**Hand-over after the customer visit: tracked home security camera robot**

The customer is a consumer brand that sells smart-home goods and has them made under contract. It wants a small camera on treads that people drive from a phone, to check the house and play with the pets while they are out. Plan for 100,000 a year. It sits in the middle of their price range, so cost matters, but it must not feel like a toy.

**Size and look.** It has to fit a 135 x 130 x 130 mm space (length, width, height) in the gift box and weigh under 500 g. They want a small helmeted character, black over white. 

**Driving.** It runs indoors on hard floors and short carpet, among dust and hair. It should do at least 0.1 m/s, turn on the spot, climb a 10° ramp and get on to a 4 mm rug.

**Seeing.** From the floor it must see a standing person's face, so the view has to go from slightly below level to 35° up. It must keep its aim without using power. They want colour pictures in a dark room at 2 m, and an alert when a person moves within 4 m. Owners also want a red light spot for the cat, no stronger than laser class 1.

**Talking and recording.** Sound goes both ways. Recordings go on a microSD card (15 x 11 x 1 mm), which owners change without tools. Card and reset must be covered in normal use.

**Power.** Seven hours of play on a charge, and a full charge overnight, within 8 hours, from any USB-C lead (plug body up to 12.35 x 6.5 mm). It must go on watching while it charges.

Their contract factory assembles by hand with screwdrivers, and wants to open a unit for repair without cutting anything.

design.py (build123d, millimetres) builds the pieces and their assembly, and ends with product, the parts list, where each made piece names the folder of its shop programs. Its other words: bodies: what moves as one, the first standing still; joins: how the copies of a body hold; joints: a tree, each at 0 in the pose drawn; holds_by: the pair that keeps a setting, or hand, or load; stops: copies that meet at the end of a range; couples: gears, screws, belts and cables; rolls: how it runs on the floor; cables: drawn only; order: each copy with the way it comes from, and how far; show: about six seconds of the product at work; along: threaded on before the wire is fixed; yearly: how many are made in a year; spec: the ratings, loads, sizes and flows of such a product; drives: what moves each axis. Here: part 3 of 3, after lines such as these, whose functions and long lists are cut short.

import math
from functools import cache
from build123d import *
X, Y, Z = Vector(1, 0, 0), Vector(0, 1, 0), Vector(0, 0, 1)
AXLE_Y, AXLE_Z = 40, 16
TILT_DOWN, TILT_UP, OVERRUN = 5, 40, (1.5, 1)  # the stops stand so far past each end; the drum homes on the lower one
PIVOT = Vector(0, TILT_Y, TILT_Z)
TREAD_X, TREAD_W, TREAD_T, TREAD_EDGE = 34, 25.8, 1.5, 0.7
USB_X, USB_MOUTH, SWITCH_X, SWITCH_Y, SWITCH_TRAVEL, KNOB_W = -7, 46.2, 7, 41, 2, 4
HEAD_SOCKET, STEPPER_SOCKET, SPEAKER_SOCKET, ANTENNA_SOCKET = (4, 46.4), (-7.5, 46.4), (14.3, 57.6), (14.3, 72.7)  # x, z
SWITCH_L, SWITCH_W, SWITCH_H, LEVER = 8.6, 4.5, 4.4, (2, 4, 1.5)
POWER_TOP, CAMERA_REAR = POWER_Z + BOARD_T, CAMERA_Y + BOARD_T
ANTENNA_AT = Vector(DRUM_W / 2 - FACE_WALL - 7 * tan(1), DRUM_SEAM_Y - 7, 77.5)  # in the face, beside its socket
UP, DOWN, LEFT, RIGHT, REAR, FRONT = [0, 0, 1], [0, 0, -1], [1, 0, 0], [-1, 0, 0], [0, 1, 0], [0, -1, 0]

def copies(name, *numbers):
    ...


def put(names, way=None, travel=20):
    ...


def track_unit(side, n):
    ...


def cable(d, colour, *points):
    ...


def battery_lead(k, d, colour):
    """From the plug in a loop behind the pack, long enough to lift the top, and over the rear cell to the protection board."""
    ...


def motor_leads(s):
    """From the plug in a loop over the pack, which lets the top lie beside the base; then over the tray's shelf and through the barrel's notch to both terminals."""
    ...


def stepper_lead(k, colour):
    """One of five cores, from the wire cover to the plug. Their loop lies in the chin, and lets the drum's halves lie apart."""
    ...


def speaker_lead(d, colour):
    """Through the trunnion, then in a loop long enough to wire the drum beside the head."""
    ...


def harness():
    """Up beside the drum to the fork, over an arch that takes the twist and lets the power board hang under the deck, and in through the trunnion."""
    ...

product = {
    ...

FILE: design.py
    "bodies": {
        "frame": ["Tray-1"],
        "left sprocket": ["Sprocket-1", "Gearmotor shaft-1"], "right sprocket": ["Sprocket-2", "Gearmotor shaft-2"], "left idler": ["Idler-1"], "right idler": ["Idler-2"],
        "switch": ["Switch lever-1", "Switch cap-1"],
        "drum": [f"{name}-1" for name in ("Face", "Drum back", "Flap", "Stepper", "Stepper screw", "Antenna", "Dome", "Red dot", "White dot", "LED board", "Laser", "Light sensor", "Motion sensor", "Link header", "Camera board", "Link socket", "Lens holder",
                                          "Processor", "Heat sink", "Lens", "Lens glass", "Lens gasket", "Microphone", "Microphone boot", "Stepper socket", "Stepper plug", "Speaker socket", "Speaker plug")]
                + ["Harness socket-2", "Harness plug-2"] + [c for name in ("Lamp cup", "Lamp", "LED board screw", "Camera board screw", "Holder screw", "Drum screw") for c in copies(name, 1, 2)],
    },
    "joins": [
        # Sprockets and switch cap are only pushed on: flats carry their load, and the panels and the deck's wall keep them on.
        *[[f"{a}-{n}", f"{b}-{m or n}", how] for n in (1, 2) for a, b, m, how in (("Sprocket", "Gearmotor shaft", 0, "press"), ("Side disc", "Lower head", 1, "snap"), ("Battery pad", "Battery", 1, "glue"),
                                                                               ("Lamp", "LED board", 1, "solder"), ("Motor socket", "Power board", 1, "solder"), ("Motor plug", "Motor socket", 0, "press"), ("Harness plug", "Harness socket", 0, "press"))],
        ["Left frame-1", "Tray-1", "snap"], ["Right frame-1", "Tray-1", "snap"],
        ["Red dot-1", "Face-1", "glue"], ["White dot-1", "Face-1", "glue"], ["Flap-1", "Face-1", "press"],
        ["Lens-1", "Lens holder-1", "glue"],  # a drop on the thread, once the focus is set
        ["Lens glass-1", "Lens-1", "glue"], ["Speaker-1", "Side disc-1", "glue"], ["Antenna-1", "Face-1", "glue"], ["Heat sink-1", "Processor-1", "glue"], ["Switch cap-1", "Switch lever-1", "press"], ["Link header-1", "Link socket-1", "press"],
        *[[f"{name}-1", "Power board-1", "solder"] for name in ("USB socket", "Switch", "Battery socket", "Harness socket")],
        *[[f"{name}-1", "LED board-1", "solder"] for name in ("Laser", "Light sensor", "Motion sensor", "Microphone", "Link header")],
        *[[name, "Camera board-1", "solder"] for name in ("Link socket-1", "Processor-1", "Harness socket-2", "Stepper socket-1", "Speaker socket-1")],
        *[[f"{name} plug-1", f"{name} socket-1", "press"] for name in ("Battery", "Stepper", "Speaker")],
    ],
    "joints": [
        *[{"name": f"{side} {joint}", "type": "hinge", "on": "frame", "moves": f"{side} {wheel}", "at": [s * TREAD_X, y, AXLE_Z], "axis": LEFT}
          for side, s in (("left", 1), ("right", -1)) for joint, wheel, y in (("drive", "sprocket", AXLE_Y), ("idler", "idler", -AXLE_Y))],
        {"name": "tilt", "type": "hinge", "on": "frame", "moves": "drum", "at": list(PIVOT), "axis": RIGHT, "range": [-TILT_DOWN, TILT_UP]},
        {"name": "power", "type": "slide", "on": "frame", "moves": "switch", "at": [SWITCH_X, SWITCH_Y, POWER_TOP + SWITCH_H / 2], "axis": LEFT, "range": [0, SWITCH_TRAVEL], "holds_by": ["Switch lever-1", "Switch-1"]},
    ],
    "stops": [{"joint": "power", "at": at, "between": ["Switch lever-1", "Switch-1"]} for at in (0, SWITCH_TRAVEL)],
    "couples": [{"follows": f"{side} idler", "drive": f"{side} drive", "between": [f"Idler-{n}", f"Sprocket-{n}"], "belt": f"Tread-{n}"} for side, n in (("left", 1), ("right", 2))],
    "drives": [  # speeds without load; the stepper's gears hold 0.029 N m unpowered, against the drum's 0.009
        *[{"joint": f"{side} drive", "by": [f"Gearmotor-{n}", f"Gearmotor shaft-{n}"], "rated": 0.03, "peak": 0.12, "speed": 720} for side, n in (("left", 1), ("right", 2))],
        {"joint": "tilt", "by": ["Stepper shaft-1", "Stepper-1"], "rated": 0.029, "peak": 0.034, "speed": 50},
    ],
    "rolls": {"along": FRONT, "wheels": [["left drive", "Sprocket-1"], ["right drive", "Sprocket-2"]]},

    # Rails: USB 5 V, 2 A -> switching charger, 1 A -> pack, 3.7 V, behind its protection board and a 2 A resettable fuse. 1.5 W while it streams, 2.7 W on average in play, 3 A for a moment.
    # Power path: USB through a diode, or else the pack through a transistor -> load switch -> 5 V booster, 1 A. On USB the pack carries no load, so that its charge ends.
    # The slide switch works the load switch; a monitor opens it under 3.0 V, and lets it close over 3.45 V. Pack -> H-bridges, which the load switch puts to sleep with the 5 V rail.
    # 5 V -> harness (two cores each way) -> camera board. Peaks: stepper driver 0.2 A, amplifier 0.3 A, lamps and laser 0.14 A, and converters for 3.3 V 0.4 A, 1.8 V 0.1 A and 0.8 V 0.6 A.
    # Gearmotors (0.25 A at work, 1 A stalled on a full pack): a DRV8837 each, 1.8 A, and a 0.35 A resettable fuse that opens on a jam; red and black lead. Their four inputs come down the harness.
    # Stepper: ULN2003 on the camera board, off between moves; five-core lead. Speaker: amplifier on the camera board; pair through the trunnion. Antenna: coaxial lead from the Wi-Fi module.
    # Lamps and laser (switched by the ULN2003), motion sensor, light sensor and microphone: LED board, through the link header.
    # Image sensor: on the camera board. Thermistor: third battery lead, to the charger.
    # There are no brakes, encoders, fans or stop button.
    "cables": [
        battery_lead(-1, 1.4, "red"), battery_lead(0, 1.4, "black"), battery_lead(1, 0.9, "yellow"),
        *motor_leads(1), *motor_leads(-1), harness(),
        *[stepper_lead(k - 2, colour) for k, colour in enumerate(("blue", "pink", "yellow", "orange", "red"))],
        speaker_lead(0.45, "red"), speaker_lead(-0.45, "black"),
        cable(0.8, "black", ("drum", [ANTENNA_SOCKET[0], CAMERA_REAR + 1.8, ANTENNA_SOCKET[1]], RIGHT), ("drum", [6, -28, 73.5], REAR), ("drum", [11, -22.5, 75.5], LEFT), ("drum", list(ANTENNA_AT - X * 0.4), [1, -0.6, 0])),
    ],
    "order": [  # Every lead comes with its plug. The drum is wired open, beside the head; harness and speaker's pair are laid in the face's half of the trunnion, and the back closes over them.
        {"group": "LED unit", "steps": [put("LED board-1"), put(["Microphone-1", "Lamp-1", "Lamp-2", "Laser-1", "Light sensor-1", "Motion sensor-1"], FRONT), put("Link header-1", REAR), put("Microphone boot-1", FRONT)]},
        {"group": "camera unit", "steps": [
            put("Camera board-1"), put(["Link socket-1", "Lens holder-1"], FRONT), put(["Processor-1", "Harness socket-2", "Stepper socket-1", "Speaker socket-1", *copies("Holder screw", 1, 2)], REAR),
            put("Heat sink-1", REAR), put(["Lens-1", "Lens glass-1"], FRONT), put("Lens gasket-1", FRONT)]},
        {"group": "drum back", "steps": [put("Drum back-1"), put(["Stepper-1", "Stepper shaft-1"], FRONT, 50), put("Stepper screw-1", LEFT, 50)]},
        {"group": "drum", "steps": [
            put("Face-1"), put(["Red dot-1", "White dot-1", "Dome-1"], REAR, 40), put(copies("Lamp cup", 1, 2), REAR, 40), put("@LED unit", REAR, 40), put(copies("LED board screw", 1, 2), REAR, 35), put("Flap-1", UP),
            put("@camera unit", REAR, 40), put([*copies("Camera board screw", 1, 2), "Harness plug-2", "Stepper plug-1", "Speaker plug-1"], REAR, 25), {"put": ["Antenna-1"], "path": [[-3, 0, 0], [0, 20, 0]]},
            put("@drum back", REAR), put(copies("Drum screw", 1, 2), REAR, 60)]},
        {"group": "speaker disc", "steps": [put("Side disc-1"), put("Speaker-1", RIGHT)]},
        {"group": "head", "steps": [
            put("Lower head-1"), put("@speaker disc", LEFT), put("Side disc-2", RIGHT), put("@drum", UP, 70), put(["Pivot cap-1", "Shaft cap-1"], UP, 50), put(copies("Cap screw", 1, 2, 3, 4), UP, 50)]},
        {"group": "power unit", "steps": [
            put("Power board-1"), put(["USB socket-1", "Harness socket-1"], UP), put(["Switch-1", "Switch lever-1"], UP), put(["Battery socket-1", *copies("Motor socket", 1, 2)], DOWN),
            put("Switch cap-1", REAR), put("Harness plug-1", LEFT)]},
        {"group": "top", "steps": [
            put("Deck-1"), put("@head", UP), put(copies("Head screw", 1, 2, 3, 4), DOWN, 35), put("@power unit", DOWN, 30), put(copies("Power board screw", 1, 2, 3), DOWN, 25),
            put("Helmet-1", UP, 60), put(copies("Helmet screw", 1, 2, 3, 4), DOWN, 80),
            # These three plugs hang on the base's leads, whose loops reach the top as it lies on its side next to the base.
            {"put": copies("Motor plug", 1, 2), "path": [[0, 3.6, 0], [0, 0, -20]]}, put("Battery plug-1", DOWN)]},
        track_unit("Left", 1), track_unit("Right", 2),
        # Both track units snap onto the tray, against the pads' push, so that the base is one body before the top goes on.
        put("Tray-1"), put("Battery-1", UP, 30), put("Battery pad-1", LEFT), put("Battery pad-2", RIGHT), put("@left track", LEFT, 40), put("@right track", RIGHT, 40),
        put("@top", UP, 30), put(copies("Base screw", 1, 2, 3, 4), DOWN, 30),
    ],
    "show": [
        {"move": {"roll": 150}, "seconds": 1.5}, {"move": {"tilt": TILT_UP}, "seconds": 1.2}, {"light": True, "seconds": 0.8},
        {"move": {"tilt": -TILT_DOWN}, "seconds": 1.2}, {"move": {"roll": 0, "tilt": 0}, "seconds": 1.5},
    ],
    "spec": {"grams": 415, "size": [115, 121, 115], "volts": 3.7, "watts": 2.7, "run_hours": 7},
}
